**Background**

Hospitals and factories disinfect closed rooms at night with ultraviolet lamps that staff push from room to room. Their facilities teams want a UV disinfection mobile robot: a self-driving vehicle that carries germicidal lamps and their batteries through rooms closed to people. We build small series. We have a fabrication and machine shop, and regular suppliers of castings, mouldings, formed plastics, extrusions, printed parts, spinnings, rubber, circuit boards and coatings.

**Goals**

- Carry lamps for 254 nm of at least 180 W electrical power, shining all round, from 0.75 to 1.4 m above the floor.
- Run the lamps for 4 hours on a charge.
- Travel at 1.2 m/s, cross 20 mm door sills, and climb and hold on 1:12 ramps.
- Turn round in a corridor 1.4 m wide.
- Put the lamps out when a person appears, a room door opens or a service panel comes off. No single failed contact may keep them lit.
- Let staff push a dead robot away.
- Let the vehicle also serve without its lamps as a 100 kg goods carrier.

**Constraints**

- Volume: 30 a year.
- Cost: €20,000 each to build, with no more than €15,000 of tooling in all.
- Size: pass doors 800 mm wide, at most 1,100 mm long and 1,800 mm high.
- Mass: at most 150 kg.
- Supply: 24 V batteries, 330 W in all during treatment.
- Enclosure of live parts: IP20.
- Lamps: the 25 W T8 tube that customers stock, 26 mm across and 437.4 mm between cap faces, with G13 pins.
- Top units, present and future, fix to the vehicle by four M10 bolts on 405 by 610 mm.
- Indoors, on hard floors. Outer surfaces are wiped with disinfectant and stand in ultraviolet light.

# The design

**What the rooms and ramps ask**

1. **Loads.** I budget 120 kg for the robot, about 55 kg of it above the vehicle. As a goods carrier the vehicle weighs about 65 + 100 = 165 kg, which is the worst case for the drives. On a 1:12 ramp that pulls back with 165 × 9.81 / 12 = 135 N, or 4.2 N m at each of two 125 mm wheels. Rolling drag at 2% adds 1 N m.

**Getting light from table height to head height**

2. **Two tiers of four tubes.** 180 W needs eight 25 W tubes. Eight in one ring would light only 437.4 − 2 × 17 = 403 mm of height, and 650 mm is asked. Two tiers light from 671 to 1,539 mm, apart from 61 mm at the middle ring. The tubes stand at 90° on a 170 mm circle round an eight-sided reflector of bright 0.8 mm aluminium.

3. **One central mast.** Outer rods would shade the tubes, so a 50 × 3 mm aluminium tube inside the reflector carries everything. A 100 N push at the cap gives 98 N m at the lowest collar, or 22 MPa at the section with the screw hole and about three times that at the hole's edge, where 6063-T6 yields at 170. A shoe under the foot flange and a collar on top of it grip the mast over 103 mm, two diameters.

**A vehicle that works without its lamps**

4. **Two units, four bolts.** A single welded frame would be lighter but could not serve as a carrier. So the vehicle ends in four M10 deck nuts, 352 mm above the floor. The lamp unit is an aluminium subframe with its own tray, battery and panels.

5. **A metal box that overhangs.** UV-C ages ABS. The box, 650 × 950 mm, is therefore folded from 2 mm aluminium and powder-coated, and it reaches past the vehicle on every side. The formed ABS covers below lie in its shade. Folding also needs no tool, which the cost aim wants at 30 a year.

**Keeping the drive wheels down on a sill**

6. **Rockers.** With drive wheels and four casters on a rigid frame, front casters on a 20 mm sill lift the drive wheels 20 × 343 / 610 = 11 mm off the floor. Instead, each drive wheel shares an 8 mm steel rocker with the rear caster on its side. A sill takes 5.6° one way and 3.2° the other; rubber buffers stop the rocker at 6° and 3.5°.

7. **Where the pivot goes.** It lies low, at axle height, so the wheels' pull takes little load off them (62.5 / 343, or 18% of the pull), and 125 mm behind the axle. I estimate that the drive wheels carry 43% of the weight, and that 4.5 m/s² would lift the front casters. At the 127 kg that the parts add up to, peak torque gives 2 × 15 / 0.0625 / 127 = 3.8 m/s², or 3.6 after rolling drag.

8. **Drive axle at mid-length.** The box corners then sweep a circle of 1,151 mm. With the axle at one end, the far corners would swing at a radius of 1,004 mm, and a turn would fit the corridor only from hard against one wall.

**Drives**

9. **In-line units pointing inward.** Each has a 200 W, 24 V motor and a 12:1 planetary gearbox: 0.64 × 12 × 0.89 = 6.8 N m against the 5.2 needed. At 1,400°/s the wheel runs at 1.5 m/s. The two encoders end 12 mm apart, so the 445 mm track has little to give.

10. **Bearings carry the wheel, not the gearbox.** The wheel shaft runs in two 6003 bearings in a turned housing. With 43% of 165 kg on two wheels, 350 N each, the outer one carries 350 × 54.3 / 27.8 = 680 N when running straight, about a ninth of its dynamic rating.

11. **Brakes.** A 0.6 N m spring-applied brake holds 7.2 N m at the wheel. A selector at the tail lifts both brakes, so a dead robot can be pushed. A flat battery or a tripped breaker would leave them shut, so the selector has a reserve battery of its own, on the deck by the rear right post. Both brakes and their relay take 0.8 A, and 0.6 / 0.8 = 0.75 h, or 45 minutes.

**Power, and putting the lamps out**

12. **Two batteries.** Lamps with losses draw about 11 A at 24 V, and 50 / 11 = 4.5 h. A separate 40 Ah pack runs the vehicle, so an empty lamp battery never strands it.

13. **One relay between people and light.** A two-channel lamp relay feeds two contactors in series and reads both back. Stop button, key, door receiver, four motion sensors round the cap and the lamp controller can each drop it. On the move the sensors take warm fittings for people, and bridging them would hide a real person. So nothing bridges them, and the lamps burn only at a halt: the controller puts them out before the wheels turn, and sounds the buzzer for 30 s at each new halt before it lights them. A stop, a scanner trip or an opened door on the move calls for a new command too. The side panels are screwed from inside, so an end panel must come off first, and a switch senses that.

14. **Closed, but cooled.** The battery shelf and side guards have 6 mm slots. The tray and its end strips leave 2 to 5 mm gaps, through which the fan draws its air. About 264 − 200 = 64 W of heat arises in the box; how warm its battery gets is still to be measured.

15. **Leads.** Motor leads arch over the pivot shaft with slack for the rocker. Long leads lie in push-in saddles. Lamp leads run in notches of the collars behind the reflectors; the sensors' lead and the earth run inside the mast.

**How each family is made**

- Chassis and rockers, S235: laser-cut and folded plate of 3, 4 and 8 mm, sawn 30 mm tube and turned inserts, MIG-welded. Threads and bores that must line up are cut after welding.
- Shafts: C45, turned and ground; keyways milled in the wheel shafts.
- Bearing housings and wheel spacers: free-cutting steel, turned.
- Wheel hubs: aluminium, turned and broached.
- End washers and scanner brackets: laser-cut steel; the brackets are folded.
- Subframe: sawn 30 × 3 mm aluminium tube, turned sleeves and laser-cut plates, TIG-welded.
- Tray, top plate, guards, battery covers and box panels: laser-cut aluminium, folded where needed.
- ABS covers: vacuum-formed with 7° draft and routed. Nose and tail share one plug.
- Column: sawn mast, turned shoe, turned and milled flange and ring, milled collars, folded reflectors, spun cap.
- Corner covers and sensor carriers: printed nylon powder. Light guides: laser-cut acrylic. Two circuit boards: FR4.
- Bought: drives, casters, bearings, bushes, batteries, scanners, cameras, relays, inverter, ballasts, tubes and holders.

**Order of assembly and service**

1. Weld the chassis; drill and tap its deck nuts from a jig.
2. Build each rocker with its drive on the bench, then slide it on to the pivot shaft.
3. Fit the battery, electronics, scanners, covers and guards.
4. Drill the subframe's sleeves from the same jig and bolt it down.
5. Wire the tray on the bench and slide it in from the side.
6. Fit the lid, the column, the lamp battery, then the side and end panels.
7. Twist the tubes in last.

Tubes change from outside. The lamp battery comes out at the front.

**Check against the brief**

- Lamp power: met, 200 W. All round: met, with two tubes or more in view from every side. Height: met at both ends, but open at the 61 mm dark band at the ring, where the overlap of the two tiers' light has to be worked out. Dose on real surfaces: to be tested.
- Lamp time: 4.5 h by calculation with a new battery; to be tested. 4 h take 44 of its 50 Ah, so it must be changed once it holds under 88%.
- Speed: met, 1.5 m/s against 1.2.
- Ramp: met by torque, 6.8 N m rated and 15 peak to drive against 6.2, and 7.2 to hold against 5.0, with ballast and goods; grip to be tested.
- Sills: missed at a crawl. A 62.5 mm radius wheel at a 20 mm edge needs a push of 1.08 times its load, more than the drive wheels can grip for. I estimate 0.35 m/s nose first at a friction of 0.6, and about 1 m/s at 0.5; to be tested. Question to the buyer: may such sills get a wedge on both sides, 20 × 12 = 240 mm long, that the door still clears? If not, the vehicle must be laid out anew on larger wheels: at a friction of 0.6 the drive wheels need a radius of 20 / (1 − cos 31°) = 140 mm, while the light may rise by only 750 − 671 = 79 mm.
- Turning: met, 1,151 mm in 1,400.
- Lamp cut-off: two channels as designed, with fault tests to come, and light only at a halt. The 22 ohm resistor across the second contactor passes at most 29.2² / (4 × 22) = 9.7 W from a full battery, too little to keep the lamps lit. Missed for a person already in the room who keeps still, since the sensors see only motion; so staff must search the room and shut its doors before each command. Will the buyer take that on? If not, the lamp relay needs a sensor that also finds people at rest. The door switches are the site's to fit. Time and dose per room, with the lamps dark on the way and for 32 s at each halt, have to be worked out.
- Pushing a dead robot: met by the brake release, with a flat battery or a tripped breaker for 45 minutes by calculation; to be tested. The reserve battery runs down over months without charge, so the yearly service tries it with the disconnect switch off.
- 100 kg carrier and bolt pattern: met in drive torque and pattern; the frame is to be load-tested. The only emergency stop button and the router's antenna are on the lamp unit, so each vehicle comes with a carrier kit: a boxed two-channel stop button, to be screwed to the carrier within reach, and an antenna, on leads for the stop and antenna sockets.
- Lamp type: met; the holders are set for 437.4 mm tubes, with 0.5 mm of play at each end.
- Size: met. Width 650 mm for 800 mm doors, length about 979 mm over the antennas of 1,100, height 1,631 mm of 1,800.
- Mass: met. The parts add up to about 127 kg, 7 over the budget, which leaves 23 kg for ballast in the nose; to be weighed. Even with all 7 and the 23 of ballast in the vehicle, a loaded carrier needs 6.2 of the drives' 6.8 N m on the ramp.
- 24 V: met. 330 W: missed on paper. The lamps take 11 × 24 = 264 W; computer, router, scanners, safety PLC, cameras, light bands, door receiver and fan are rated at 84 W, which makes 348 W before relays and other losses. Bands and cameras off at a halt would save 22 W; a thriftier computer must find the rest, and the total then be measured.
- IP20: slots and gaps are kept too narrow for a 12.5 mm probe; to be tested.
- Ultraviolet and wiping: coated metal takes most of the direct light and the box shades the ABS covers; the coating's own ageing, and reflected light and disinfectant on the plastics, are to be tested.
- Cost: not costed, neither the €20,000 a robot nor the €15,000 for tools; both need quotes. Folded panels, the shared plug and printed small parts serve it.

Other weak spots: about 105 N at the cap rocks the body back on to its buffers, the price of the pivot's place. That could strike someone or trap a toe, so the nose needs ballast low down. The push to withstand, the ballast's mass, within the 150 kg, and the grip it costs have to be worked out, and the run-up at sills again, since it rests on the front casters. The vehicle's battery is reached only with the lamp unit off. The stop button and the motion sensors stand in the light, where plastic ages. The button therefore has a painted aluminium head; the sensors will age, and need a replacement interval set by an ageing test.

**A body that a push can still rock back**

The model that follows has neither the ballast nor larger wheels, nor the carrier kit. Its release waits for the ballast, for wedges at the sills or those wheels, for the time and dose per room, for the cut to 330 W, for the costing, for the buyer's word on searching rooms, and for the sensors' replacement interval.

design.py (build123d, millimetres) builds the pieces and their assembly, and ends with product, the parts list, where each made piece names the folder of its shop programs. Its other words: joins: how the copies of a body hold; cables: drawn only; order: each copy with the way it comes from, and how far; show: about six seconds of the product at work; carries: the load of its use; yearly: how many are made in a year; spec: the ratings, loads, sizes and flows of such a product; tools: tool points with their payload. Part 1 of 4:

FILE: design.py
"""UV-C disinfection robot: a differential-drive base, an equipment box and a two-tier lamp column.

The nose points to -y, so the robot's left is +x.
"""
import functools
import math

from build123d import *


# ---------------------------------------------------------------- running gear
WHEEL_D, WHEEL_W, TYRE_BORE = 125, 32, 100
TRACK = 445  # between the drive wheels
CASTER_X, CASTER_Y, CASTER_H, TRAIL = 202.5, 305, 155, 38
CASTER_HOLES = (60, 80)  # four-bolt plate of a 125 mm caster
PAD_W, PAD_L, PAD_R, PLATE_T = 86, 110, 15, 8  # caster pads and rockers
PAD_TAIL, PAD_PLAY = 30, 0.4  # a rear pad's tail lies in a slot of its rocker, and is welded along both of its faces
AXLE_Z = WHEEL_D / 2
PAD_TOP = CASTER_H + PLATE_T

# ---------------------------------------------------------------- rockers
# The body stands on the front casters and the pivot. So far back, it takes 4.5 m/s2 to lift those casters, and the drives' peak gives 3.6;
# the drive wheels still carry 43% of the weight.
PIVOT_Y, PIVOT_Z = 125, AXLE_Z
PIVOT_D, PIVOT_PLAY, END_PLAY = 20, 0.05, 0.6
ROCK = (-6, 3.5)  # a 20 mm sill takes 5.6 degrees under the drive wheel, and 3.2 under a caster
ROCKER_X, ROCKER_TOP = 185, (171, 177)  # its back, under the front and the rear buffer
SEAT_D, SEAT_COLLAR_D, SEAT_IN, SEAT_OUT, SEAT_SCREW = 32, 40, 18, 12, 11
BOSS_D, BOSS_L = 34, 50
BUSH_D, BUSH_L, BUSH_FLANGE_D, BUSH_FLANGE_T, THRUST_T = 23, 16, 30, 1.5, 1
BUFFER_D, BUFFER_H = 20, 10
WASHER_D, WASHER_T, END_THREAD, END_DRILL = 28, 3, 16, 20

# ---------------------------------------------------------------- drive units
RATIO = 12
BEARING_BORE, BEARING_D, BEARING_W, BEARING_FLOAT = 17, 35, 10, 0.2  # 6003-2RS; the pair floats between lip and gearbox
HOUSING_D, HOUSING_L, SPIGOT_D, SPIGOT_L, LIP_D, LIP_T = 62, 25, 42, 19, 29, 3
GEAR_D, GEAR_L, GEAR_PILOT_D, GEAR_PILOT_L, GEAR_PCD = 60, 55, 40, 3, 52  # face of a size 60 planetary gearbox
MOTOR_D, MOTOR_L, MOTOR_PILOT_D, MOTOR_PCD, MOTOR_FLANGE_T, MOTOR_SHAFT_D = 57, 72, 50, 70, 7, 8  # 60 mm servo frame
BRAKE_L, BRAKE_DISC, BRAKE_GAP = 14, (42, 3), 0.2
ENCODER_D, ENCODER_L = 40, 13
ENCODER_Z = -MOTOR_L - BRAKE_L
STUB_D, STUB_L, SHOULDER_D = 14, 20, 21
KEY_W, KEY_L, KEY_SEAT, KEY_RISE = 5, 16, 3, 2.3  # DIN 6885 A
HUB_L, HUB_DISH_D, HUB_HOLE_D, HUB_HOLE_PCD = 22, 86, 16, 60
PRESS, SLIP, LEAD_IN = 0.01, 0.03, 0.5  # interference (k5 at the bearings), clearance, chamfer
GEAR_X = ROCKER_X - HOUSING_L
BEARING_X = (GEAR_X + GEAR_PILOT_L + BEARING_FLOAT, ROCKER_X + SPIGOT_L - LIP_T - BEARING_W)
HUB_X = (TRACK - WHEEL_W) / 2
SPACER_BORE, SPACER_D, SPACER_L = BEARING_BORE + 0.2, SHOULDER_D + 1, HUB_X - BEARING_X[1] - BEARING_W
SHAFT_X = BEARING_X[0] - STUB_L
SHAFT_L = HUB_X + HUB_L - 0.5 - SHAFT_X
KEY_AT = ((STUB_L / 2 - 0.5, STUB_D), (HUB_X + HUB_L / 2 - SHAFT_X, BEARING_BORE))  # place along the shaft, its diameter

# ---------------------------------------------------------------- chassis
STEEL_T, WALL_T, CLEARANCE = 4, 3, 35  # plates that are tapped M4, plates that are not; height over the floor
DECK_X, DECK_Y, DECK_CORNER, DECK_Z, DECK_RIM_Z, CORNER_W, CORNER_EAR = 250, 380, 406, 195, 232, 68, 5
ENCLOSURE_TOP = 341  # the deck's corners and the guards between them reach up into the top cover; no gap passes a 12.5 mm ball
DECK_TOP = DECK_Z + STEEL_T
BAY_W, BAY_L, SHELF_Z = 220, 290, 142
AIR_SLOT, AIR_PITCH = (30, 6), 15  # air enters through the battery shelf, and leaves through the side guards
WALL_X, WALL_Y, WALL_STEP_Z, BULKHEAD_Y, KEEL_Y, KEEL_HALF = 150, 372, 146, 182, 370, 95
ARCH_W, ARCH_Z, LEAD_WINDOW, LEAD_WINDOW_Z = 92, 110, (220, 60, 10), 82
TUBE, STEEL_WALL, TUBE_R, VENT_D = 30, 2, 3, 4
BASE_H, NUT_FLANGE_D, NUT_FLANGE_T, NUT_L = 352, 32, 4, 25
RAIL_TOP = BASE_H - NUT_FLANGE_T
SOCKET_X, SOCKET_Y, SOCKET_Z, SOCKET_PITCH, SOCKET_PLATE = -60, 345, 343, 40, (210, 50)
GROMMET_HOLE, ENTRY_PCD, ENTRY_WAYS, ENTRY_D, ENTRY_MIDDLE_D = 36, 22, 8, 6.4, 8
DECK_GROMMETS = ((22, -250), (0, 268))
SEAT_X = WALL_X + WALL_T
BOSS_X = SEAT_X + SEAT_OUT + THRUST_T + BUSH_FLANGE_T
PIVOT_HALF = BOSS_X + BOSS_L + BUSH_FLANGE_T + END_PLAY

# ---------------------------------------------------------------- covers of the base
SHELL, DRAFT, RIM, EDGE_R = 3, 7, 3, 6
SKIRT_Z0, SHOULDER_Z, SKIRT_Z1, FLANGE_Z, COVER_SCREW_Z = 63, 145, 189, DECK_RIM_Z, 223
NOSE = dict(half=212, chin=111, flare=117, arch=40, depth=65, crown=520, flange=180, screws=(-150, 0, 150))
FLANK = dict(half=332, chin=190, flare=204, arch=46, depth=40, crown=7000, flange=300, screws=(-270, -90, 90, 270))
RECESS_Z, RECESS_HALF, RECESS_FLOOR, RECESS_SLOPE = (88, 169), (61, 88), 54, 15
SLOT_W, SONAR_SLOT, PAD_SLOT = 10, ((76, 162), (67, 140)), ((61, 121), (56, 102))
WINDOW, CAMERA_Z = (38, 15, 5), (160, 115)
GUIDE_T, BAND_Z, BAND_H, BAND_T = 4, 195, 20, 5
TAPE, TAPE_GAP = (280, 19, 1.6), 1.2  # foam tape, squeezed so that it takes up a formed wall's scatter
CORNER_COVER = dict(x0=220, y0=338, x1=288, y1=404, z0=148, radius=58, edge=14, wall=4, tongue=7)
CORNER_SCREWS = ((206, 343), (174, 358))
TOP_COVER = dict(w=574, l=794, z0=290, radius=45, edge=15, cut=400, hole=38, window=(SOCKET_PLATE[0], 38, 10))
GUARD_Z0, SIDE_GUARD_W, END_GUARD_W, GUARD_SLOTS, GUARD_WINDOW = BAND_Z + BAND_H + 1, 632, 372, 18, (212, 56, 6)
BAND_LEAD_X, BAND_LEAD_Z, BAND_HOLE = (75, -140, -150, -150), 260, 14  # front, rear, left, right

# ---------------------------------------------------------------- sensors of the base
SCAN_W, SCAN_BACK, SCAN_Z0, SCAN_NECK_Z, SCAN_Z1, SCAN_HEAD_D = 102, 54, 164, 230, 316, 92
BRACKET_Z, BRACKET_H, BRACKET_L, BRACKET_GAP, BRACKET_PITCH, EAR_AT, EAR_PITCH = 264, 52, 40, 4, 40, 29, 28
SCAN_PLUG, SCAN_PLUG_PITCH, SCAN_PLUG_Z, SCAN_WINDOW = (14, 22), 20, 303, (40, 18)  # two M12 plugs, stop circuit and Ethernet
SCAN_PLAY = 0.4  # at each ear of the bracket, for its bends and coat; the screws draw the ears in
CARRIER_W, CARRIER_Z, CARRIER_D, CARRIER_WALL, CARRIER_EAR = 176, (86, 180), 35, 3, (100, 160)
CAMERA, CAMERA_PITCH, SONAR_D, SONAR_AT, CONTACT_AT = (70, 22, 25), 45, 16, (71, 152), (58, 111)
CAMERA_PLUG_HOLE = 15  # passes the 12.35 x 6.5 body of a USB Type-C plug
OPTIC, EYE_PITCH = (34, 11, 4), 18  # a camera's lens and emitter stand in the nose's window
PANEL_HOLE, BARREL_L, CONTACT_D, CONTACT_L = 22.3, 14, 20, 47  # 22 mm panel devices; a switch's contacts and plug reach 43 behind the deck's rim
BUTTON_X, BUTTON_Z = 22, (224, 254)  # power and reset, one above the other, so that both pass beside the front post
TONGUE_W, TONGUE_Z, SWITCH_Z = 220, (224, 288), 260  # at the tail
PORT_X, BREAKER_X, RELEASE_X = -68, 52, 88  # charge port, breaker and brake release, beside the disconnect
SWITCH_HOLES, SWITCH_BOSS_D, SWITCH_BOSS_L, PORT_PITCH, PORT_HOLE = ((-24, -20), (24, 20)), 30, 16, 52, 16

# ---------------------------------------------------------------- box
BOX_W, BOX_L, BOX_Z0, BOX_Z1, PANEL_T = 650, 950, 240, 625, 2
LID_LIP, SEAM = 12, 1.5
POST_X, PANEL_SCREW_Z = 290, (373, 532)
RETURN_W, LIP_W, TOP_LIP_W, SIDE_LIP_L, END_LIP_L, REAR_LIP_L = 50, 22, 19, (660, 820), 540, 140  # folded edges
HATCH_W, HATCH_Z, HATCH_R = 240, 330, 15  # a hand reaches the switches and the charge port at the tail here
POST_Y, FRAME_WALL, BEAM_Y, COLUMN_PLATE_W, STUD_Y = 440, 3, 150, 290, 300  # subframe
SLEEVE_D, SLEEVE_FOOT_D, SLEEVE_FOOT_T, SLEEVE_L, DECK_WASHER = 22, 28, 3, 35, (10.5, 20, 2)
SLEEVE_BORE = 12  # sleeves and deck nuts are welded in solid and drilled from one jig, true to 0.2; the bolts have 1 of play a side
RIVNUT_D, RIVNUT_L, SPANNER_HOLE = 7, 11, 14
INSERT_T, INSERT_L, INSERT_WALL, INSERT_GRIP = 3, 12, 1.5, 0.1  # closes a post's foot, which would lead into the 230 V bay
SIDE_SCREW_Z, PILLAR_D, PILLAR_THREAD = (430, 570), 7.2, 12  # flush blind standoffs in the side panels
TRAY_GAP, TRAY_JOINT = 2, 3  # the tray and its two end strips are the 230 V bay's floor; the fan draws its air through these gaps
TRAY_W, TRAY_L, TRAY_T, TRAY_SCREW_Y, PLUG_HOLE = BOX_W - 2 * (PANEL_T + TRAY_GAP), 840, 3, (-380, 0, 380), 30
REAR_DEVICES = {"Door antenna": 250, "Key switch": 200, "Reset button": 140, "Power button": 80, "Buzzer": 0, "Antenna": -110, "Mains inlet": -210}
DEVICE_Z, STOP_AT = 540, (115, 390)  # the stop button stands on the lid behind the column
PANEL_TOP = BOX_Z1 - LID_LIP - SEAM
PILLAR_L = BOX_W / 2 - POST_X - TUBE / 2
FRAME_Z, FRAME_TOP = BASE_H + SLEEVE_FOOT_T, BOX_Z1 - PANEL_T
TRAY_Z = FRAME_Z + TUBE
TRAY_TOP = TRAY_Z + TRAY_T

# ---------------------------------------------------------------- lamp column
LAMPS, LAMP_R = 4, 85  # tubes in a tier, their circle
LAMP_D, LAMP_L, LAMP_CAP, LAMP_PLAY, PIN_D, PIN_L, PIN_PITCH = 26, 437.4, 17, 0.5, 2.4, 7, 12.7  # T8 tube with G13 caps
HOLDER_W, HOLDER_H, HOLDER_BACK, HOLDER_SCREW, HOLDER_PEG = 28, 9, 25, 19.5, 10  # G13 twist-lock holder
FOOT_D, FOOT_H, FOOT_EDGE, FOOT_PCD, FOOT_SCREWS = 280, 20, 4, 240, 6
FOOT_RECESS_D, FOOT_WEB, FOOT_SINK_D, FOOT_SINK = 200, 10, 11, 7
SHOE_D, SHOE_L, SHOE_FLANGE_D, SHOE_FLANGE_T, SHOE_LIP, SHOE_SCREW = 70, 80, 94, 10, 3, 64
RING_D, RING_H, RING_EDGE = 210, 36, 2
RING_WEB, POCKET_W, POCKET_R, CHANNEL_W, CHANNEL_START, RING_THREAD = 8, 28.6, 4.5, 14, 40, 13
CORE_AF, MIRROR_T, MIRROR_R, MIRROR_GAP = 116, 0.8, 1.5, 0.5
MAST_D, MAST_WALL, MAST_PIN_D = 50, 3, 6.1
MAST_BORE, MAST_HOLE = MAST_D + 0.6, MAST_D + 2  # collars and shoe take EN 755 tube as it comes; the plates only let it through
LEAD_R, FOOT_LEAD_R, RING_LEAD_D, TOP_LEAD_D, NOTCH_W = 48, 52, 12, 9, 16  # lamp leads rise behind the reflectors
COLLAR_H, COLLAR_PCD, COLLAR_R, COLLAR_THREAD, MIRROR_THREAD = 16, 80, 3, 18, 8
CAP_D, CAP_H, CAP_T, CAP_R, CAP_FLAT, CAP_CROWN, CAP_SKIRT = 260, 66, 1.5, 28, 80, 12, 1
TOP_T, TOP_BEND_R, TAB_W, TAB_H, CAP_SCREW_H, CAP_SCREW_ANGLES = 4, 6, 20, 28, 19, (90, 210, 330)
PIR_H, PIR_D, PIR_L, PIR_RIM_D, PIR_HOLE = 16, 16, 25, 20, 16.5  # M16 x 1 motion sensors, their lenses outside the cap
PIR_DIP = 35  # so each 120 degree field reaches from above level to the box, and overlaps its neighbours'
LAMP_SPAN = LAMP_L + 2 * (LAMP_PLAY + HOLDER_H)
FOOT_TOP = BOX_Z1 + FOOT_H
RING_Z = FOOT_TOP + LAMP_SPAN + RING_WEB / 2
TOP_Z = RING_Z + RING_WEB / 2 + LAMP_SPAN
SHOE_Z = FOOT_TOP - FOOT_WEB
MAST_Z = SHOE_Z - SHOE_L + SHOE_LIP
MAST_ID, BELOW_MAST = MAST_D - 2 * MAST_WALL, SHOE_Z - SHOE_L - 25
MAST_L = TOP_Z + TOP_T - MAST_Z
COLLAR_AF = CORE_AF - 2 * MIRROR_T
COLLAR_Z = (FOOT_TOP, RING_Z - RING_H / 2 - COLLAR_H, RING_Z + RING_H / 2, TOP_Z - COLLAR_H)
MIRROR_L = RING_Z - RING_H / 2 - FOOT_TOP - 2 * MIRROR_GAP
LEAD_RISE = (RING_WEB + HOLDER_H) / 2

# ---------------------------------------------------------------- electrical units
EAR, EAR_T, PORT_STEP, PLUG_H = 14, 2, 16, 12
UNITS = {  # case length, width, height; sockets; look
    "Computer": ((150, 105, 55), 8, "fins"),
    "Router": ((100, 60, 30), 6, "vents"),
    "Supply": ((160, 40, 80), 3, "vents"),
    "Fuse block": ((116, 20, 30), 7, "plain"),
    "Control fuse": ((100, 20, 30), 6, "plain"),
    "Charge fuse": ((60, 30, 30), 3, "plain"),
    "Transient protector": ((50, 40, 25), 2, "plain"),
    "Loudspeaker": ((60, 60, 30), 1, "cone"),
    "Motor controller": ((144, 83, 25), 9, "fins"),
    "Precharge relay": ((50, 30, 40), 3, "plain"),
    "Drive resistor": ((50, 30, 16), 2, "plain"),
    "Inverter": ((205, 120, 70), 7, "fins"),
    "Charger": ((160, 80, 50), 3, "fins"),
    "Ballast": ((252, 30, 26), 5, "plain"),
    "Mains fuse": ((50, 30, 30), 2, "plain"),
    "Mains relay": ((50, 30, 40), 2, "plain"),
    "Door receiver": ((80, 40, 30), 3, "plain"),
    "Reserve battery": ((112, 44, 35), 2, "plain"),
    "Minus bar": ((100, 20, 20), 6, "plain"),
    "Earth bar": ((116, 20, 20), 7, "plain"),
}
DECK_UNITS = {"Computer": [(-92, -222, 0)], "Router": [(-143, -70, 90)], "Supply": [(135, -70, 90)], "Fuse block": [(174, -80, 90)],
              "Transient protector": [(140, 105, 90)], "Loudspeaker": [(-143, 70, 90)], "Motor controller": [(100, 203, 0)],
              "Minus bar": [(176, 92, 90)], "Charge fuse": [(120, 340, 0)], "Control fuse": [(-105, 270, 0)],
              "Precharge relay": [(64, 268, 0)], "Drive resistor": [(144, 268, 0)],
              "Reserve battery": [(-217, 215, 90)]}
TRAY_UNITS = {"Inverter": [(40, 165, 0)], "Charger": [(250, -185, 90)], "Ballast": [(0, y, 0) for y in (-63, -21, 21, 63)],
              "Mains fuse": [(250, 330, 90)], "Mains relay": [(250, 220, 90)], "Earth bar": [(250, 60, 90)],
              "Door receiver": [(-250, 305, 90)]}
DIN_L, DIN_W, DIN_H, DIN_SCREWS, MODULE_L, MODULE_H, TERMINAL_Y, TERMINAL_STEP = 190, 35, 7.5, 174, 82, 62, 32, 10  # EN 60715 rail
DIN_AT = ((-85, 200, DECK_TOP, 0), (-250, -125, TRAY_TOP, 90), (-250, 140, TRAY_TOP, 90))
MODULES = {  # rail, place along it, width
    "Latching relay": (0, -68, 22.5), "Torque-off relay": (0, -45, 22.5), "Brake relay": (0, -11, 45), "Safety PLC": (0, 46, 67.5),
    "Lamp fuse": (1, -68, 18), "Battery monitor": (1, -47, 22.5), "First contactor": (1, -17, 36), "Second contactor": (1, 20, 36),
    "Precharge resistor": (1, 50, 22.5), "Lamp relay": (2, -32, 90), "Safety relay": (2, 44, 60),
}
SENSE, SENSE_HEAD, SENSE_SCREWS, SENSE_X, SENSE_GAP, SENSE_FREE = (26, 85, 10), (30, 22), (58, 76), -240, 5, 4  # a switch that senses an end panel
BASE_PACK, LAMP_PACK, LAMP_PACK_Y = (166, 260, 138), (260, 180, 180), -190
PACK_PLAY, PACK_FOOT, PACK_TAB = 2, 22, 20
LINER = (120, 12, 3)  # foam on a cover's walls and tabs fills that play, and takes up the pack's scatter
FOAM, FOAM_GAP, FOAM_EDGE = (30, 120, 10), 7, 25  # two pads under each cover, squeezed by 30%, hold the pack down
PACK_WINDOW, PACK_LEADS_Y, POLE_PITCH = (50, 32, 8), -60, 20  # the pack's plug passes this window
PLUG_Y, PLUG_L, PLUG_AXIS, LAMP_PLUG_AT = 8, 76, 16, (-245, -295)
FAN_AT, FAN, FAN_H, FAN_PITCH, FAN_HOLE, FILTER_H = (120, 350), 120, 25, 105, 114, 4
EARTH_AT, TOP_EARTH_AT, LIP_STUD, STUD_L = (250, 400), (52, 68), (200, 11), 16
SADDLE, SADDLE_WALL, SADDLE_PEG, SADDLE_GRIP = (28, 8, 44), 2, (5, 4), 0.15  # push-in cable saddles
LONG_SADDLES, CROSS_SADDLES, KEEL_SADDLE_Y, TOP_SADDLE_R = (-200, 0, 200), (55, -55), 215, 60
LOOM_X, LOOM_Y, FLANK_SADDLES, REAR_SADDLES = 175, 270, (-210, -70, 70, 210), (-110, 0, 110)  # the tray's loom is a U, 230 V on its left leg
BOARD_T, BOARD_R, BOARD_HOLE, BOARD_EDGE, STANDOFF_L = 1.6, 3, 3.2, 5, 12
INTERFACE, INTERFACE_AT = (110, 80), (108, -232, DECK_Z + STANDOFF_L, 0)
CONTROLLER, CONTROLLER_AT = (110, 70), (-117, 165, TRAY_Z + STANDOFF_L, 90)
INTERFACE_PLUGS = {"supply": (-34, 32), "relay": (-17, 33), "can": (-3, 33), "host": (13, 33), "buttons": (31, 33),
                   "band front": (-37, -33), "band rear": (-25, -33), "band left": (-13, -33), "band right": (-1, -33),
                   "sonar front": (15, -33), "sonar rear": (33, -33)}
CONTROLLER_PLUGS = {"supply": (-34, 27), "fan": (-14, 28), "buzzer": (2, 28), "link": (33, 28), "monitor": (-20, -28), "relay": (12, -28),
                    "hold": (35, -28)}

CLEAR = {3: 3.4, 4: 4.5, 5: 5.5, 6: 6.6, 8: 9, 10: 11}  # clearance holes
PITCH = {3: 0.5, 4: 0.7, 5: 0.8, 6: 1, 8: 1.25, 10: 1.5, 16: 1, 22: 1}
CLINCH = {4: (5.4, 7.9), 5: (6.4, 8.7)}  # shank and body of a clinch nut
STANDOFF_D = 4.2
SIDES = (1, -1)
UP, DOWN = (0, 0, 1), (0, 0, -1)
ON = (Align.CENTER, Align.CENTER, Align.MIN)
UNDER = (Align.CENTER, Align.CENTER, Align.MAX)
FLIP = Rot(180, 0, 0)


# ================================================================ where everything sits
def facing(at, way, across=None):
    """A place whose z points along way, and whose x along across."""
    return Plane(at, x_dir=across, z_dir=way).location


def grid(w, l):
    return [(i * w / 2, j * l / 2) for i in SIDES for j in SIDES]


def circle(pcd, count, start=0):
    return [(pcd / 2 * math.cos(a), pcd / 2 * math.sin(a)) for a in (math.radians(start + 360 * k / count) for k in range(count))]


def spots(frames, points, z=0):
    """The points of a pattern, at height z in each of the frames."""
    return [frame * Pos(x, y, z) for frame in frames for x, y in points]


def out(frames, *distances):
    return [frame * Pos(0, 0, z) for frame in frames for z in distances]


def corner(sx, sy):
    """On the outside of one of the deck's slanted corner flanges: y is the height."""
    x = (DECK_CORNER * math.sqrt(2) - DECK_Y + DECK_X) / 2
    return facing((sx * x, sy * (x + DECK_Y - DECK_X), 0), (sx, sy, 0), (-sy, sx, 0))


def radial(angle, radius, z):
    return Rot(0, 0, angle) * facing((radius, 0, z), (1, 0, 0), (0, 1, 0))


def lying(x, y, z, angle):
    return Pos(x, y, z) * Rot(0, 0, angle)


def buffer_y(angle):
    """Where a buffer's middle lies, so that its far edge meets the rocker's back at that angle."""
    a = math.radians(angle)
    edge = ((DECK_Z - BUFFER_H - PIVOT_Z) * math.cos(a) - (ROCKER_TOP[angle > 0] - PIVOT_Z)) / math.sin(a)
    return round(PIVOT_Y + edge - math.copysign(BUFFER_D / 2, a))


def board_holes(size):
    return grid(size[0] - 2 * BOARD_EDGE, size[1] - 2 * BOARD_EDGE)


def pack_walls(pack):
    """Inside a cover's two walls and two tabs, just under the pack's top edge."""
    return [radial(angle, size / 2 + PACK_PLAY, pack[2] + FOAM_GAP + PANEL_T - PACK_TAB + LINER[1] / 2) for angle, size in zip((0, 90, 180, 270), 2 * pack[:2])]


def pack_feet(pack):
    return grid(pack[0] + PACK_FOOT + 8, pack[1] - 80)


TURNS = [Rot(0, 0, 0), Rot(0, 0, 180)]
QUARTERS = [Rot(0, 0, 360 * k / LAMPS) for k in range(LAMPS)]
AXLES = [facing((0, 0, AXLE_Z), (k, 0, 0), (0, 1, 0)) for k in SIDES]
MOTORS = [facing((k * (GEAR_X - GEAR_L), 0, AXLE_Z), (k, 0, 0), UP) for k in SIDES]
PIVOTS = [facing((0, PIVOT_Y, PIVOT_Z), (k, 0, 0), (0, 0, -1)) for k in SIDES]
POSTS = [(k * CASTER_X, j * CASTER_Y) for j in SIDES for k in SIDES]  # rear left, rear right, front left, front right
CASTERS = [Pos(x, y, CASTER_H) for x, y in POSTS]
ENDS = [turn * Pos(0, -DECK_Y, 0) * Rot(90, 0, 0) for turn in TURNS]
FLANKS = [Rot(0, 0, 90 * k) * Pos(0, -DECK_X, 0) * Rot(90, 0, 0) for k in SIDES]
SHOULDERS = [end * Pos(0, SKIRT_Z1, 0) * Rot(DRAFT - 90, 0, 0) for end in ENDS]
KEELS, BULKHEADS = out(ENDS, KEEL_Y - DECK_Y), out(ENDS, BULKHEAD_Y - DECK_Y)
SCAN_CORNERS, BUTTON_CORNER, PLAIN_CORNER = [corner(1, -1), corner(-1, 1)], corner(-1, -1), corner(1, 1)
DISCONNECT, CHARGE_PORT, BREAKER, RELEASE = spots(ENDS[1:], [(x, SWITCH_Z) for x in (0, PORT_X, BREAKER_X, RELEASE_X)])
SCANNERS = [c * Pos(0, 0, STEEL_T + BRACKET_GAP + SCAN_BACK) * Rot(-90, 0, 0) for c in SCAN_CORNERS]
BUTTONS = spots([BUTTON_CORNER], [(BUTTON_X, z) for z in BUTTON_Z])
GUARDS = out(ENDS + FLANKS, SHELL)
BAND_ENTRIES = [guard * Pos(x, BAND_LEAD_Z, PANEL_T) for guard, x in zip(GUARDS, BAND_LEAD_X)]
ENTRY_HOLES = circle(ENTRY_PCD, ENTRY_WAYS, 180 / ENTRY_WAYS)
SOCKETS = [Pos(SOCKET_X + k * SOCKET_PITCH, SOCKET_Y, SOCKET_Z) for k in range(-2, 3)]
SOCKET_NAMES = ["Power socket", "Stop socket", "Ethernet socket", "USB socket", "Antenna socket"]
BOX_ENDS = [turn * Pos(0, -BOX_L / 2, 0) * Rot(90, 0, 0) for turn in TURNS]
BOX_SIDES = [Rot(0, 0, 90 * k) * Pos(0, -BOX_W / 2, 0) * Rot(90, 0, 0) for k in SIDES]
ON_LIP = facing((LIP_STUD[0], PANEL_TOP, -LIP_STUD[1]), (0, -1, 0))
EARTHS = [Pos(*EARTH_AT, TRAY_Z), Pos(*TOP_EARTH_AT, TOP_Z), *(panel * ON_LIP for panel in BOX_SIDES + BOX_ENDS)]
PANEL_SCREWS = [(k * POST_X, z) for k in SIDES for z in PANEL_SCREW_Z]
SIDE_SCREWS = [(k * POST_Y, z) for k in SIDES for z in SIDE_SCREW_Z]
RETURN_NUTS = [facing((k * (BOX_L / 2 - 2 * PANEL_T), z, POST_X - BOX_W / 2), (-k, 0, 0)) for k in SIDES for z in PANEL_SCREW_Z]
DEVICES = {name: BOX_ENDS[1] * Pos(x, DEVICE_Z, 0) for name, x in REAR_DEVICES.items()}
STOP = Pos(*STOP_AT, BOX_Z1)
SENSES = [lying(SENSE_X, k * (BOX_L / 2 - PANEL_T - SENSE_GAP), TRAY_TOP, 90 - 90 * k) for k in SIDES]
PLUG_WAYS = [Pos(0, 0, TRAY_TOP - SOCKET_Z) * socket for socket in SOCKETS]
TRAY_SCREWS = [(k * CASTER_X, y) for k in SIDES for y in TRAY_SCREW_Y]
BASE_PACK_AT, LAMP_PACK_AT = Pos(0, 0, SHELF_Z + STEEL_T), Pos(0, LAMP_PACK_Y, TRAY_TOP)
PACKS = ((BASE_PACK_AT, BASE_PACK), (LAMP_PACK_AT, LAMP_PACK))
PACK_ROOFS = [at * Pos(0, 0, pack[2] + FOAM_GAP + PANEL_T) for at, pack in PACKS]
DECK_PLACES = {n: [lying(x, y, DECK_TOP, a) for x, y, a in at] for n, at in DECK_UNITS.items()}
TRAY_PLACES = {n: [lying(x, y, TRAY_TOP, a) for x, y, a in at] for n, at in TRAY_UNITS.items()}
RAILS, BOARDS = [lying(*at) for at in DIN_AT], ((lying(*INTERFACE_AT), INTERFACE), (lying(*CONTROLLER_AT), CONTROLLER))
RAIL_SADDLES = [turn * facing((x, y, RAIL_TOP - TUBE / 2), way, UP) for turn in TURNS
                for x, y, way in [(CASTER_X - TUBE / 2, y, (-1, 0, 0)) for y in LONG_SADDLES] + [(x, CASTER_Y - TUBE / 2, (0, -1, 0)) for x in CROSS_SADDLES]]
TRAY_SADDLES = ([lying(-LOOM_X, y, TRAY_TOP, 0) for y in FLANK_SADDLES] + [lying(x, LOOM_Y, TRAY_TOP, -90) for x in REAR_SADDLES]
                + [lying(LOOM_X, -y, TRAY_TOP, 180) for y in FLANK_SADDLES])
KEEL_SADDLE, TOP_SADDLE = Pos(0, KEEL_SADDLE_Y, CLEARANCE + STEEL_T), lying(0, 0, TOP_Z + TOP_T, -45) * Pos(0, TOP_SADDLE_R, 0)
HOLDERS = [turn * Pos(LAMP_R, 0, z) * flip
           for z, flip in ((FOOT_TOP, Rot()), (RING_Z - RING_WEB / 2, FLIP), (RING_Z + RING_WEB / 2, Rot()), (TOP_Z, FLIP)) for turn in QUARTERS]
TUBES = [turn * Pos(LAMP_R, 0, z + LAMP_SPAN / 2) for z in (FOOT_TOP, RING_Z + RING_WEB / 2) for turn in QUARTERS]
COLLARS = [Pos(0, 0, z + COLLAR_H / 2) for z in COLLAR_Z]  # all the same way up, so that their set screws press the mast to one side
COLLAR_FACES = [collar * flip for collar, flip in zip(COLLARS, (Rot(), FLIP, Rot(), FLIP))]
COLLAR_BOLTS = circle(COLLAR_PCD, 4, 45)
PIRS = [turn * radial(45, CAP_D / 2, TOP_Z + PIR_H) for turn in QUARTERS]


def ear_screws(places):
    return [s for n, at in places.items() for s in spots(at, [(k * (UNITS[n][0][0] + EAR) / 2, 0) for k in SIDES], EAR_T)]


def din_screws(rails):
    return spots(rails, [(k * DIN_SCREWS / 2, 0) for k in SIDES], 1)


PLACES = {
    # chassis
    "Deck": [Pos(0, 0, DECK_Z)],
    "Side wall": [facing((k * (WALL_X + WALL_T / 2) - WALL_T / 2, 0, 0), (1, 0, 0), (0, 1, 0)) for k in SIDES],
    "Bulkhead": BULKHEADS,
    "Keel": KEELS,
    "Battery shelf": [Pos(0, 0, SHELF_Z)],
    "Shaft seat": out(PIVOTS, SEAT_X),
    "Rear post": [Pos(x, y, DECK_TOP) for x, y in POSTS[:2]],
    "Front post": [Pos(x, y, PAD_TOP) for x, y in POSTS[2:]],
    "Long rail": [turn * facing((CASTER_X, TUBE / 2 - CASTER_Y, RAIL_TOP - TUBE / 2), (0, 1, 0), DOWN) for turn in TURNS],
    "Cross rail": [turn * facing((TUBE / 2 - CASTER_X, CASTER_Y, RAIL_TOP - TUBE / 2), (1, 0, 0), DOWN) for turn in TURNS],
    "Deck nut": [Pos(x, y, RAIL_TOP) for x, y in POSTS],
    "Socket plate": [Pos(SOCKET_X, SOCKET_Y, SOCKET_Z - STEEL_T)],
    "Caster pad": [caster * turn for caster, turn in zip(CASTERS, (TURNS[0], TURNS[0], TURNS[1], TURNS[1]))],  # tails toward the middle
    # rockers
    "Pivot shaft": PIVOTS[:1],
    "Shaft set screw": [p * facing(((PIVOT_D - PIVOT_PLAY) / 2 + 6, 0, SEAT_X - SEAT_SCREW), (1, 0, 0)) for p in PIVOTS],
    "Thrust washer": out(PIVOTS, SEAT_X + SEAT_OUT),
    "Rocker": [facing((k * (ROCKER_X + PLATE_T / 2) - PLATE_T / 2, 0, 0), (1, 0, 0), (0, 1, 0)) for k in SIDES],
    "Rocker boss": out(PIVOTS, BOSS_X),
    "Rocker bush": [p * end for p in PIVOTS for end in (Pos(0, 0, BOSS_X) * FLIP, Pos(0, 0, BOSS_X + BOSS_L))],
    "Buffer": [Pos(k * (ROCKER_X + PLATE_T / 2), buffer_y(angle), DECK_Z) * FLIP for k in SIDES for angle in ROCK],
    "End washer": out(AXLES, HUB_X + HUB_L) + out(PIVOTS, PIVOT_HALF),
    "End screw": out(AXLES, HUB_X + HUB_L + WASHER_T) + out(PIVOTS, PIVOT_HALF + WASHER_T),
    # drive units
    "Bearing housing": out(AXLES, GEAR_X),
    "Bearing outer ring": out(AXLES, *BEARING_X),
    "Bearing inner ring": out(AXLES, *BEARING_X),
    "Wheel shaft": out(AXLES, SHAFT_X),
    "Key": [a * facing((d / 2 - KEY_SEAT, 0, SHAFT_X + z), (1, 0, 0), UP) for a in AXLES for z, d in KEY_AT],
    "Wheel spacer": out(AXLES, HUB_X - SPACER_L),
    "Wheel hub": out(AXLES, HUB_X),
    "Tyre": out(AXLES, TRACK / 2),
    **{n: out(AXLES, GEAR_X) for n in ("Gear housing", "Planet carrier", "Sun pinion")},
    **{n: MOTORS for n in ("Motor housing", "Motor stator", "Motor rotor", "Motor brake", "Brake disc", "Encoder", "Encoder disc")},
    "Drive bolt": spots(AXLES, circle(GEAR_PCD, 4, 45), ROCKER_X + PLATE_T),
    "Motor screw": [s * FLIP for s in spots(AXLES, circle(MOTOR_PCD, 4, 45), GEAR_X - GEAR_L - MOTOR_FLANGE_T)],
    # casters
    "Caster plate": CASTERS,
    "Caster fork": CASTERS,
    "Caster wheel": [facing((x, y + TRAIL, AXLE_Z), (1, 0, 0)) for x, y in POSTS],
    "Caster bolt": [s * FLIP for s in spots(CASTERS, grid(*CASTER_HOLES), -4)],
    # electrics of the base
    "Base battery": [BASE_PACK_AT],
    "Battery box": [BASE_PACK_AT],
    "Battery box screw": spots([BASE_PACK_AT], pack_feet(BASE_PACK), PANEL_T),
    "Battery grommet": spots(PACK_ROOFS, [(0, PACK_LEADS_Y)]),
    "Battery pad": [roof * Pos(k * (pack[0] / 2 - FOAM_EDGE), 0, -PANEL_T) for roof, (_, pack) in zip(PACK_ROOFS, PACKS) for k in SIDES],
    "Battery liner": [at * wall for at, pack in PACKS for wall in pack_walls(pack)],
    "Battery plug": [PACK_ROOFS[0] * Pos(0, PLUG_Y, 0), Pos(*LAMP_PLUG_AT, TRAY_TOP)],
    **DECK_PLACES,
    "Deck screw": ear_screws(DECK_PLACES) + din_screws(RAILS[:1]),
    "DIN rail": RAILS,
    **{n: [RAILS[rail] * Pos(x, 0, 0)] for n, (rail, x, _) in MODULES.items()},
    "Interface board": [BOARDS[0][0]],
    "Lamp controller": [BOARDS[1][0]],
    "Standoff": [s for at, size in BOARDS for s in spots([at], board_holes(size), -STANDOFF_L)],
    "Board screw": [s for at, size in BOARDS for s in spots([at], board_holes(size), BOARD_T)],
    "Deck grommet": spots([Pos()], DECK_GROMMETS, DECK_TOP),
    "Bulkhead grommet": spots(BULKHEADS[1:], [(0, LEAD_WINDOW_Z)], WALL_T),
    "Cable saddle": [*RAIL_SADDLES, KEEL_SADDLE, *TRAY_SADDLES, TOP_SADDLE],
    "Scanner bracket": spots(SCAN_CORNERS, [(0, BRACKET_Z)]),
    "Bracket screw": spots(SCAN_CORNERS, [(k * BRACKET_PITCH / 2, BRACKET_Z) for k in SIDES], STEEL_T),
    "Scanner body": SCANNERS,
    "Scanner head": SCANNERS,
    "Scanner screw": [c * facing((k * (SCAN_W / 2 + SCAN_PLAY + STEEL_T), BRACKET_Z + j * EAR_PITCH / 2, EAR_AT), (k, 0, 0))
                      for c in SCAN_CORNERS for k in SIDES for j in SIDES],
    "Sensor carrier": KEELS,
    "Carrier screw": spots(KEELS, [(k * CARRIER_EAR[0], CARRIER_EAR[1]) for k in SIDES], CARRIER_WALL),
    "Depth camera": spots(KEELS[:1], [(0, z) for z in CAMERA_Z], CARRIER_D),
    "Charging contact": spots(KEELS[:1], [(k * CONTACT_AT[0], CONTACT_AT[1]) for k in SIDES], CARRIER_D),
    "Sensor screw": [s * FLIP for s in spots(KEELS[:1], [(k * CAMERA_PITCH / 2, z) for z in CAMERA_Z for k in SIDES]
                                             + [(k * CONTACT_AT[0], CONTACT_AT[1] + 10) for k in SIDES], CARRIER_D - CARRIER_WALL)],
    "Ultrasonic sensor": spots(KEELS, [(k * SONAR_AT[0], SONAR_AT[1]) for k in SIDES], CARRIER_D),
    "Power button": [BUTTONS[0], DEVICES["Power button"]],
    "Reset button": [BUTTONS[1], DEVICES["Reset button"]],
    "Disconnect switch": [DISCONNECT],
    "Charge port": [CHARGE_PORT],
    "Main breaker": [BREAKER],
    "Brake release": [RELEASE],
    "Corner screw": spots([DISCONNECT], SWITCH_HOLES, EAR_T) + spots([CHARGE_PORT], [(k * PORT_PITCH / 2, 0) for k in SIDES], EAR_T),
    **{n: [at] for n, at in zip(SOCKET_NAMES, SOCKETS)},
    "Deck plug": SOCKETS[:2] + SOCKETS[3:],
    "Panel nut": [s * FLIP for s in out([*BUTTONS, BREAKER, RELEASE, *SOCKETS], -STEEL_T) + out([STOP, *DEVICES.values()], -PANEL_T)],
    # covers of the base
    "Nose cover": ENDS[:1],
    "Tail cover": ENDS[1:],
    "Side cover": FLANKS,
    "Front guard": GUARDS[:1],
    "Rear guard": GUARDS[1:2],
    "Side guard": GUARDS[2:],
    "Band grommet": BAND_ENTRIES,
    "Cover screw": [s for at, size in ((GUARDS[:2], NOSE), (GUARDS[2:], FLANK)) for s in spots(at, [(x, COVER_SCREW_Z) for x in size["screws"]], PANEL_T)],
    "Foam tape": (spots(SHOULDERS, [(0, -TAPE[1])], TAPE_GAP) + spots(ENDS, [(0, BAND_Z + BAND_H / 2)], SHELL + TAPE_GAP)
                  + spots(FLANKS, [(k * (TAPE[0] / 2 + 5), BAND_Z + BAND_H / 2) for k in SIDES], SHELL + TAPE_GAP)),
    "Light guide": out(SHOULDERS, TAPE_GAP),
    "End light band": spots(ENDS, [(0, BAND_Z + BAND_H / 2)], SHELL + TAPE_GAP),
    "Side light band": spots(FLANKS, [(0, BAND_Z + BAND_H / 2)], SHELL + TAPE_GAP),
    "Corner cover": [turn * Pos(0, 0, DECK_Z) for turn in TURNS],
    "Corner cover screw": spots(TURNS, CORNER_SCREWS, DECK_TOP),
    "Top cover": [Pos(0, 0, TOP_COVER["z0"])],
    # subframe and tray
    "Frame post": [lying(k * POST_X, j * POST_Y, FRAME_Z, 90 - 90 * k) for j in SIDES for k in SIDES],
    "Frame cross bar": [facing((TUBE / 2 - POST_X, k * y, z), (1, 0, 0), DOWN)
                        for y, z in ((POST_Y, FRAME_Z + TUBE / 2), (POST_Y, FRAME_TOP - TUBE / 2), (BEAM_Y, FRAME_TOP - TUBE / 2)) for k in SIDES],
    "Frame bottom rail": [facing((k * CASTER_X, 0, FRAME_Z + TUBE / 2), (0, 1, 0), UP) for k in SIDES],
    "Frame top rail": [facing((k * POST_X, 0, FRAME_TOP - TUBE / 2), (0, 1, 0), UP) for k in SIDES],
    "Bolt sleeve": [Pos(x, y, BASE_H) for x, y in POSTS],
    "Column plate": [Pos(0, 0, FRAME_TOP - PLATE_T)],
    "Deck washer": spots([Pos()], POSTS, BASE_H + SLEEVE_L),
    "Deck bolt": spots([Pos()], POSTS, BASE_H + SLEEVE_L + DECK_WASHER[2]),
    "Rivet nut": spots([Pos()], TRAY_SCREWS, TRAY_Z),
    "Tube insert": [Pos(k * POST_X, j * POST_Y, FRAME_Z) for j in SIDES for k in SIDES],
    "Tray end": [Pos(0, 0, TRAY_Z + TRAY_T / 2) * flip for flip in (Rot(), FLIP)],
    "Tray": [Pos(0, 0, TRAY_Z)],
    "Tray screw": spots([Pos()], TRAY_SCREWS, TRAY_TOP),
    "Tray grommet": PLUG_WAYS[:2] + PLUG_WAYS[3:],
    "Blind grommet": PLUG_WAYS[2:3],
    **TRAY_PLACES,
    "Lamp battery": [LAMP_PACK_AT],
    "Battery strap": [LAMP_PACK_AT],
    "Tray unit screw": ear_screws(TRAY_PLACES) + din_screws(RAILS[1:]),
    "Strap screw": spots([LAMP_PACK_AT], pack_feet(LAMP_PACK), PANEL_T),
    "Panel switch": SENSES,
    "Switch screw": spots(SENSES, [(0, -y) for y in SENSE_SCREWS], SENSE[2]),
    "Fan": [Pos(*FAN_AT, TRAY_TOP)],
    "Fan filter": [Pos(*FAN_AT, TRAY_TOP + FAN_H)],
    "Fan screw": spots([Pos(*FAN_AT)], grid(FAN_PITCH, FAN_PITCH), TRAY_TOP + FAN_H + FILTER_H),
    "Earth stud": EARTHS,
    "Earth nut": [at * Pos(0, 0, t) for at, t in zip(EARTHS, (TRAY_T, TOP_T, *4 * [PANEL_T]))],
    # box
    "Lid": [Pos(0, 0, BOX_Z1)],
    "Lid stud": [s * FLIP for s in spots([Pos()], grid(2 * POST_X, 2 * STUD_Y), BOX_Z1)],
    "Stud nut": [s * FLIP for s in spots([Pos()], grid(2 * POST_X, 2 * STUD_Y), FRAME_TOP - FRAME_WALL)],
    "Side panel": BOX_SIDES,
    "Side standoff": [s * FLIP for s in spots(BOX_SIDES, SIDE_SCREWS)],
    "Side screw": [s * FLIP for s in spots(BOX_SIDES, SIDE_SCREWS, -PILLAR_L - FRAME_WALL)],
    "Return nut": [side * at for side in BOX_SIDES for at in RETURN_NUTS],
    "Front panel": BOX_ENDS[:1],
    "Rear panel": BOX_ENDS[1:],
    "Panel screw": spots(BOX_ENDS, PANEL_SCREWS),
    "Stop button": [STOP],
    **{n: [DEVICES[n]] for n in ("Key switch", "Buzzer", "Antenna", "Door antenna", "Mains inlet")},
    # column
    "Foot flange": [Pos(0, 0, BOX_Z1)],
    "Foot screw": spots([Pos()], circle(FOOT_PCD, FOOT_SCREWS), FOOT_TOP - FOOT_SINK),
    "Mast": [Pos(0, 0, MAST_Z)],
    "Lead grommet": spots(QUARTERS, [(LEAD_R, 0)], TOP_Z),
    "Collar": COLLARS,
    "Collar bolt": spots(COLLAR_FACES[1:], COLLAR_BOLTS, COLLAR_H / 2),
    "Mast shoe": [Pos(0, 0, SHOE_Z)],
    "Shoe bolt": spots(COLLAR_FACES[:1], COLLAR_BOLTS, COLLAR_H / 2),
    "Shoe set screw": [radial(a, MAST_D / 2 + 10, SHOE_Z - SHOE_SCREW) for a in (0, 90)],
    "Mast end grommet": [Pos(0, 0, SHOE_Z - SHOE_L) * FLIP, Pos(0, 0, MAST_Z + MAST_L)],
    "Collar set screw": [c * radial(a, r + 20, 0) for c in COLLARS for a, r in ((0, MAST_D / 2 - MAST_WALL), (90, MAST_D / 2))],
    "Middle ring": [Pos(0, 0, RING_Z)],
    "Top plate": [Pos(0, 0, TOP_Z)],
    "Top plate nut": spots([Pos()], COLLAR_BOLTS, TOP_Z + TOP_T),
    "Reflector": [turn * Pos(0, 0, z + MIRROR_GAP) for z in COLLAR_Z[::2] for turn in TURNS],
    "Reflector screw": [radial(a, CORE_AF / 2, z + COLLAR_H / 2) for a in (45, 135, 225, 315) for z in COLLAR_Z],
    "Lamp holder": HOLDERS,
    "Holder screw": spots(HOLDERS[:4] + HOLDERS[12:], [(-HOLDER_SCREW, 0)], HOLDER_H - 3.5),
    "Ring holder screw": spots(HOLDERS[8:12], [(-HOLDER_SCREW, 0)], HOLDER_H - 3.5),
    "Ring holder nut": spots(HOLDERS[4:8], [(-HOLDER_SCREW, 0)], HOLDER_H - 3.5),
    "UV tube": TUBES,
    "Tube cap": [t * flip * Pos(0, 0, LAMP_L / 2) for t in TUBES for flip in (Rot(), FLIP)],
    "Motion sensor": PIRS,
    "Sensor nut": [s * FLIP for s in out(PIRS, math.sqrt((CAP_D / 2 - CAP_T) ** 2 - (PIR_RIM_D / 2) ** 2) - CAP_D / 2)],
    "Cap": [Pos(0, 0, TOP_Z - CAP_SKIRT + CAP_H) * FLIP],
    "Cap screw": [radial(a, CAP_D / 2, TOP_Z + CAP_SCREW_H) for a in CAP_SCREW_ANGLES],
}
PLACES["Tray nut"] = [Pos(s.position.X, s.position.Y, TRAY_Z) * FLIP for n in ("Tray unit screw", "Strap screw", "Switch screw", "Fan screw") for s in PLACES[n]]


def seen_from(piece, *others):
    """The places of other pieces, in the coordinates of the first copy of piece."""
    return within(PLACES[piece][0], [at for name in others for at in PLACES[name]])


def within(frame, places):
    return [frame.inverse() * at for at in places]


# ================================================================ features that several pieces share
def drill(places, d, depth):
    """Holes down the z of each place."""
    with Locations(*places):
        Cylinder(d / 2, depth, align=UNDER, mode=Mode.SUBTRACT)


def polygon(points, radius=0):
    with BuildSketch() as sketch:
        Polygon(*points, align=None)
        if radius:
            fillet(sketch.vertices(), radius)
    return sketch.sketch


def both_sides(points):
    """An outline that is symmetric about y, from its right half."""
    return [*points, *[(-x, y) for x, y in reversed(points)]]


def turned(profile):
    """A half section of (radius, z) corners, revolved about z. A third number chamfers that corner; a negative one rounds it."""
    with BuildPart() as part:
        with BuildSketch(Plane.XZ) as section:
            Polygon(*[p[:2] for p in profile], align=None)
            for r, z, size in (p for p in profile if len(p) > 2):
                vertex = section.vertices().sort_by_distance((r, z, 0))[0]
                chamfer(vertex, size) if size > 0 else fillet(vertex, -size)
        revolve(axis=Axis.Z)
    return part.part


def ring(bore, d, z0, z1, edge=0):
    return turned([(r, z, edge) if edge and r else (r, z) for r, z in ((bore / 2, z0), (d / 2, z0), (d / 2, z1), (bore / 2, z1))])


def folded(points, t, radius):
    """The section of a folded strip: one face runs along the points, and the metal lies to their left."""
    points = [Vector(p) for p in points]
    ways = [(b - a).normalized() for a, b in zip(points, points[1:])]
    left = [Vector(-w.Y, w.X) for w in ways]
    other = [p + (m + n) * t / (1 + m.dot(n)) for p, m, n in zip(points, left[:1] + left, left + left[-1:])]
    with BuildSketch() as section:
        Polygon(*points, *reversed(other), align=None)
        for p, q, a, b in zip(points[1:], other[1:], ways, ways[1:]):
            outer, inner = (p, q) if a.cross(b).Z > 0 else (q, p)
            fillet(section.vertices().sort_by_distance(outer)[0], radius + t)
            fillet(section.vertices().sort_by_distance(inner)[0], radius)
    return section.sketch


def flange(at, inward, rise, length, height, t, radius=None, ears=0):
    """An edge bent square to its sheet. at is the middle of the corner line of the two outer faces."""
    radius = radius or t
    outer = radius + t
    with BuildPart() as part:
        with BuildSketch(Plane.YZ):
            with Locations((outer, outer)):
                Circle(outer)
                Circle(radius, mode=Mode.SUBTRACT)
            Rectangle(outer, outer, align=Align.MIN, mode=Mode.INTERSECT)
        extrude(amount=length / 2, both=True)
        with Locations((0, 0, outer)):
            Box(length + 2 * ears, t, height - outer, align=(Align.CENTER, Align.MIN, Align.MIN))
    return facing(at, rise, Vector(inward).cross(Vector(rise))) * part.part

def notch(length, bend, t):
    """What a sheet gives up along y = 0 for a flange shorter than its edge: the bend zone, and a relief at each end."""
    with BuildSketch() as sketch:
        Rectangle(length, 2 * bend)
        with Locations(*[(k * (length + t) / 2, 0) for k in SIDES]):
            SlotOverall(2 * (bend + t), t, rotation=90)
    return sketch.sketch


def square_tube(wall, z0, z1, vent=True):
    with BuildPart() as part:
        with BuildSketch(Plane.XY.offset(z0)):
            RectangleRounded(TUBE, TUBE, TUBE_R + wall - STEEL_WALL)
            RectangleRounded(TUBE - 2 * wall, TUBE - 2 * wall, TUBE_R - STEEL_WALL, mode=Mode.SUBTRACT)
        extrude(amount=z1 - z0)
        if vent:
            drill([radial(0, TUBE / 2, (z0 + z1) / 2)], VENT_D, wall)
    return part.part


# ================================================================ chassis
def make_deck():
    bend = 2 * STEEL_T
    x, y, diagonal = DECK_X - bend, DECK_Y - bend, (DECK_CORNER - bend) * math.sqrt(2)
    with BuildPart() as part:
        with BuildSketch():
            Polygon(*both_sides([(diagonal - y, -y), (x, x - diagonal), (x, diagonal - x), (diagonal - y, y)]), align=None)
            RectangleRounded(BAY_W, BAY_L, 10, mode=Mode.SUBTRACT)
            with Locations(*POSTS[2:]):
                RectangleRounded(TUBE + 0.4, TUBE + 0.4, TUBE_R, mode=Mode.SUBTRACT)
            with Locations(*DECK_GROMMETS):
                Circle(GROMMET_HOLE / 2, mode=Mode.SUBTRACT)
        extrude(amount=STEEL_T)
        for k in SIDES:
            add(flange((k * DECK_X, 0, 0), (-k, 0, 0), UP, 2 * (diagonal - x - STEEL_T), DECK_RIM_Z - DECK_Z, STEEL_T))
            add(flange((0, k * DECK_Y, 0), (0, -k, 0), UP, 2 * (diagonal - y - STEEL_T), DECK_RIM_Z - DECK_Z, STEEL_T))
        for place in (*SCAN_CORNERS, BUTTON_CORNER, PLAIN_CORNER):
            add(flange(place.position, -Plane(place).z_dir, UP, CORNER_W, ENCLOSURE_TOP - DECK_Z, STEEL_T, ears=CORNER_EAR))
        with BuildSketch(Plane.XZ.offset(-DECK_Y)):  # tongue on the rear flange
            with Locations((0, TONGUE_Z[1] - DECK_Z)):
                RectangleRounded(TONGUE_W, TONGUE_Z[1] - TONGUE_Z[0], 6, align=(Align.CENTER, Align.MAX))
        extrude(amount=STEEL_T)
        for place in within(PLACES["Deck"][0], spots(SCAN_CORNERS, [(0, SCAN_PLUG_Z)])):
            with BuildSketch(Plane(place)):  # a scanner's plugs stand through, and its back covers the window
                SlotOverall(*SCAN_WINDOW)
            extrude(amount=-STEEL_T, mode=Mode.SUBTRACT)
        drill(seen_from("Deck", "Deck screw", "Cover screw", "Corner screw", "Bracket screw"), 4, SHELL + PANEL_T + STEEL_T + 1)
        drill([at * FLIP * Pos(0, 0, STEEL_T) for at in seen_from("Deck", "Buffer")], 6, STEEL_T)
        drill(seen_from("Deck", "Corner cover screw"), CLEAR[3], STEEL_T)
        drill(out(seen_from("Deck", "Standoff")[:4], STEEL_T), STANDOFF_D, STEEL_T)
        drill(within(PLACES["Deck"][0], [*BUTTONS, BREAKER, RELEASE]), PANEL_HOLE, STEEL_T)
        drill(seen_from("Deck", "Disconnect switch"), SWITCH_BOSS_D + 1, STEEL_T)
        drill(seen_from("Deck", "Charge port"), PORT_HOLE, STEEL_T)
    return part.part


def make_side_wall():
    waist = BULKHEAD_Y + 14
    with BuildPart() as part:
        with BuildSketch():
            add(polygon(both_sides([(waist, CLEARANCE), (waist + 18, WALL_STEP_Z), (WALL_Y, WALL_STEP_Z), (WALL_Y, DECK_Z)]), 3))
            with Locations((0, CLEARANCE)):  # arch over the gearbox
                RectangleRounded(ARCH_W, 2 * (ARCH_Z - CLEARANCE), 12, mode=Mode.SUBTRACT)
            with Locations((PIVOT_Y, PIVOT_Z)):
                Circle(SEAT_D / 2 + 0.15, mode=Mode.SUBTRACT)
            with Locations((-112, 82)):
                RectangleRounded(84, 54, 10, mode=Mode.SUBTRACT)
        extrude(amount=WALL_T)
    return part.part


def make_bulkhead():
    with BuildPart() as part:
        with BuildSketch():
            with Locations((0, (CLEARANCE + DECK_Z) / 2)):
                Rectangle(2 * WALL_X, DECK_Z - CLEARANCE)
            with Locations((0, LEAD_WINDOW_Z)):  # way for the motor leads
                RectangleRounded(*LEAD_WINDOW, mode=Mode.SUBTRACT)
        extrude(amount=WALL_T)
    return part.part


def make_keel():
    """An end wall, with the floor that runs between two casters back to the bulkhead."""
    bend = CLEARANCE + 2 * STEEL_T
    with BuildPart() as part:
        with BuildSketch():
            Polygon(*both_sides([(KEEL_HALF, bend), (KEEL_HALF, WALL_STEP_Z - 12), (KEEL_HALF + 12, WALL_STEP_Z), (WALL_X, WALL_STEP_Z), (WALL_X, DECK_Z)]), align=None)
            with Locations((0, sum(CARRIER_Z) / 2)):
                RectangleRounded(CARRIER_W - 18, CARRIER_Z[1] - CARRIER_Z[0] - 14, 8, mode=Mode.SUBTRACT)
        extrude(amount=-STEEL_T)
        add(flange((0, CLEARANCE, 0), (0, 1, 0), DOWN, 2 * KEEL_HALF, KEEL_Y - BULKHEAD_Y - WALL_T, STEEL_T))
        drill(seen_from("Keel", "Carrier screw")[:2], 4, 8)
        drill(within(KEELS[1], [KEEL_SADDLE]), SADDLE_PEG[0], STEEL_T)
    return part.part


def make_battery_shelf():
    with BuildPart() as part:
        with BuildSketch():
            Rectangle(2 * WALL_X, 2 * BULKHEAD_Y)
            with GridLocations(0, 120, 1, 2):
                RectangleRounded(130, 100, 10, mode=Mode.SUBTRACT)
            with GridLocations(2 * WALL_X - 50, AIR_PITCH, 2, 21):
                SlotOverall(*AIR_SLOT, mode=Mode.SUBTRACT)
            with Locations(*pack_feet(BASE_PACK)):
                Circle(4 / 2, mode=Mode.SUBTRACT)
        extrude(amount=STEEL_T)
    return part.part


SEAT_PROFILE = [(PIVOT_D / 2, -SEAT_IN, LEAD_IN), (SEAT_D / 2, -SEAT_IN, LEAD_IN), (SEAT_D / 2, 0), (SEAT_COLLAR_D / 2, 0),
                (SEAT_COLLAR_D / 2, SEAT_OUT, LEAD_IN), (PIVOT_D / 2, SEAT_OUT, LEAD_IN)]


def make_shaft_seat():
    with BuildPart() as part:
        add(turned(SEAT_PROFILE))
        drill([radial(0, SEAT_D / 2, -SEAT_SCREW)], 6, SEAT_D / 2)
    return part.part


def make_rear_post():
    return square_tube(STEEL_WALL, 0, RAIL_TOP - DECK_TOP)


def make_front_post():
    return square_tube(STEEL_WALL, 0, RAIL_TOP - PAD_TOP)


LONG_PEGS = seen_from("Long rail", "Cable saddle")[:len(LONG_SADDLES)]
CROSS_PEGS = seen_from("Cross rail", "Cable saddle")[len(LONG_SADDLES):len(RAIL_SADDLES) // 2]


def make_long_rail():
    with BuildPart() as part:
        add(square_tube(STEEL_WALL, 0, 2 * CASTER_Y - TUBE))
        drill(LONG_PEGS, SADDLE_PEG[0], STEEL_WALL)
    return part.part


def make_cross_rail():
    with BuildPart() as part:
        add(square_tube(STEEL_WALL, 0, 2 * CASTER_X - TUBE))
        drill(CROSS_PEGS, SADDLE_PEG[0], STEEL_WALL)
    return part.part


NUT_SPIGOT_R = TUBE / 2 - STEEL_WALL - 0.2
NUT_PROFILE = [(5, NUT_FLANGE_T - NUT_L), (NUT_SPIGOT_R, NUT_FLANGE_T - NUT_L, 1), (NUT_SPIGOT_R, 0), (NUT_FLANGE_D / 2, 0),
               (NUT_FLANGE_D / 2, NUT_FLANGE_T, LEAD_IN), (5, NUT_FLANGE_T, 2)]


def make_deck_nut():
    """M10 with a conical mouth, for the top unit."""
    return turned(NUT_PROFILE)


def make_socket_plate():
    with BuildPart() as part:
        with BuildSketch():
            RectangleRounded(*SOCKET_PLATE, 3)
            with GridLocations(SOCKET_PITCH, 0, len(SOCKETS), 1):
                Circle(PANEL_HOLE / 2, mode=Mode.SUBTRACT)
        extrude(amount=STEEL_T)
    return part.part


def make_caster_pad():
    with BuildPart() as part:
        with BuildSketch():
            with Locations((0, -PAD_TAIL / 2)):
                RectangleRounded(PAD_W, PAD_L + PAD_TAIL, PAD_R)
            with Locations(*grid(*CASTER_HOLES)):
                Circle(8 / 2, mode=Mode.SUBTRACT)
        extrude(amount=PLATE_T)
    return part.part
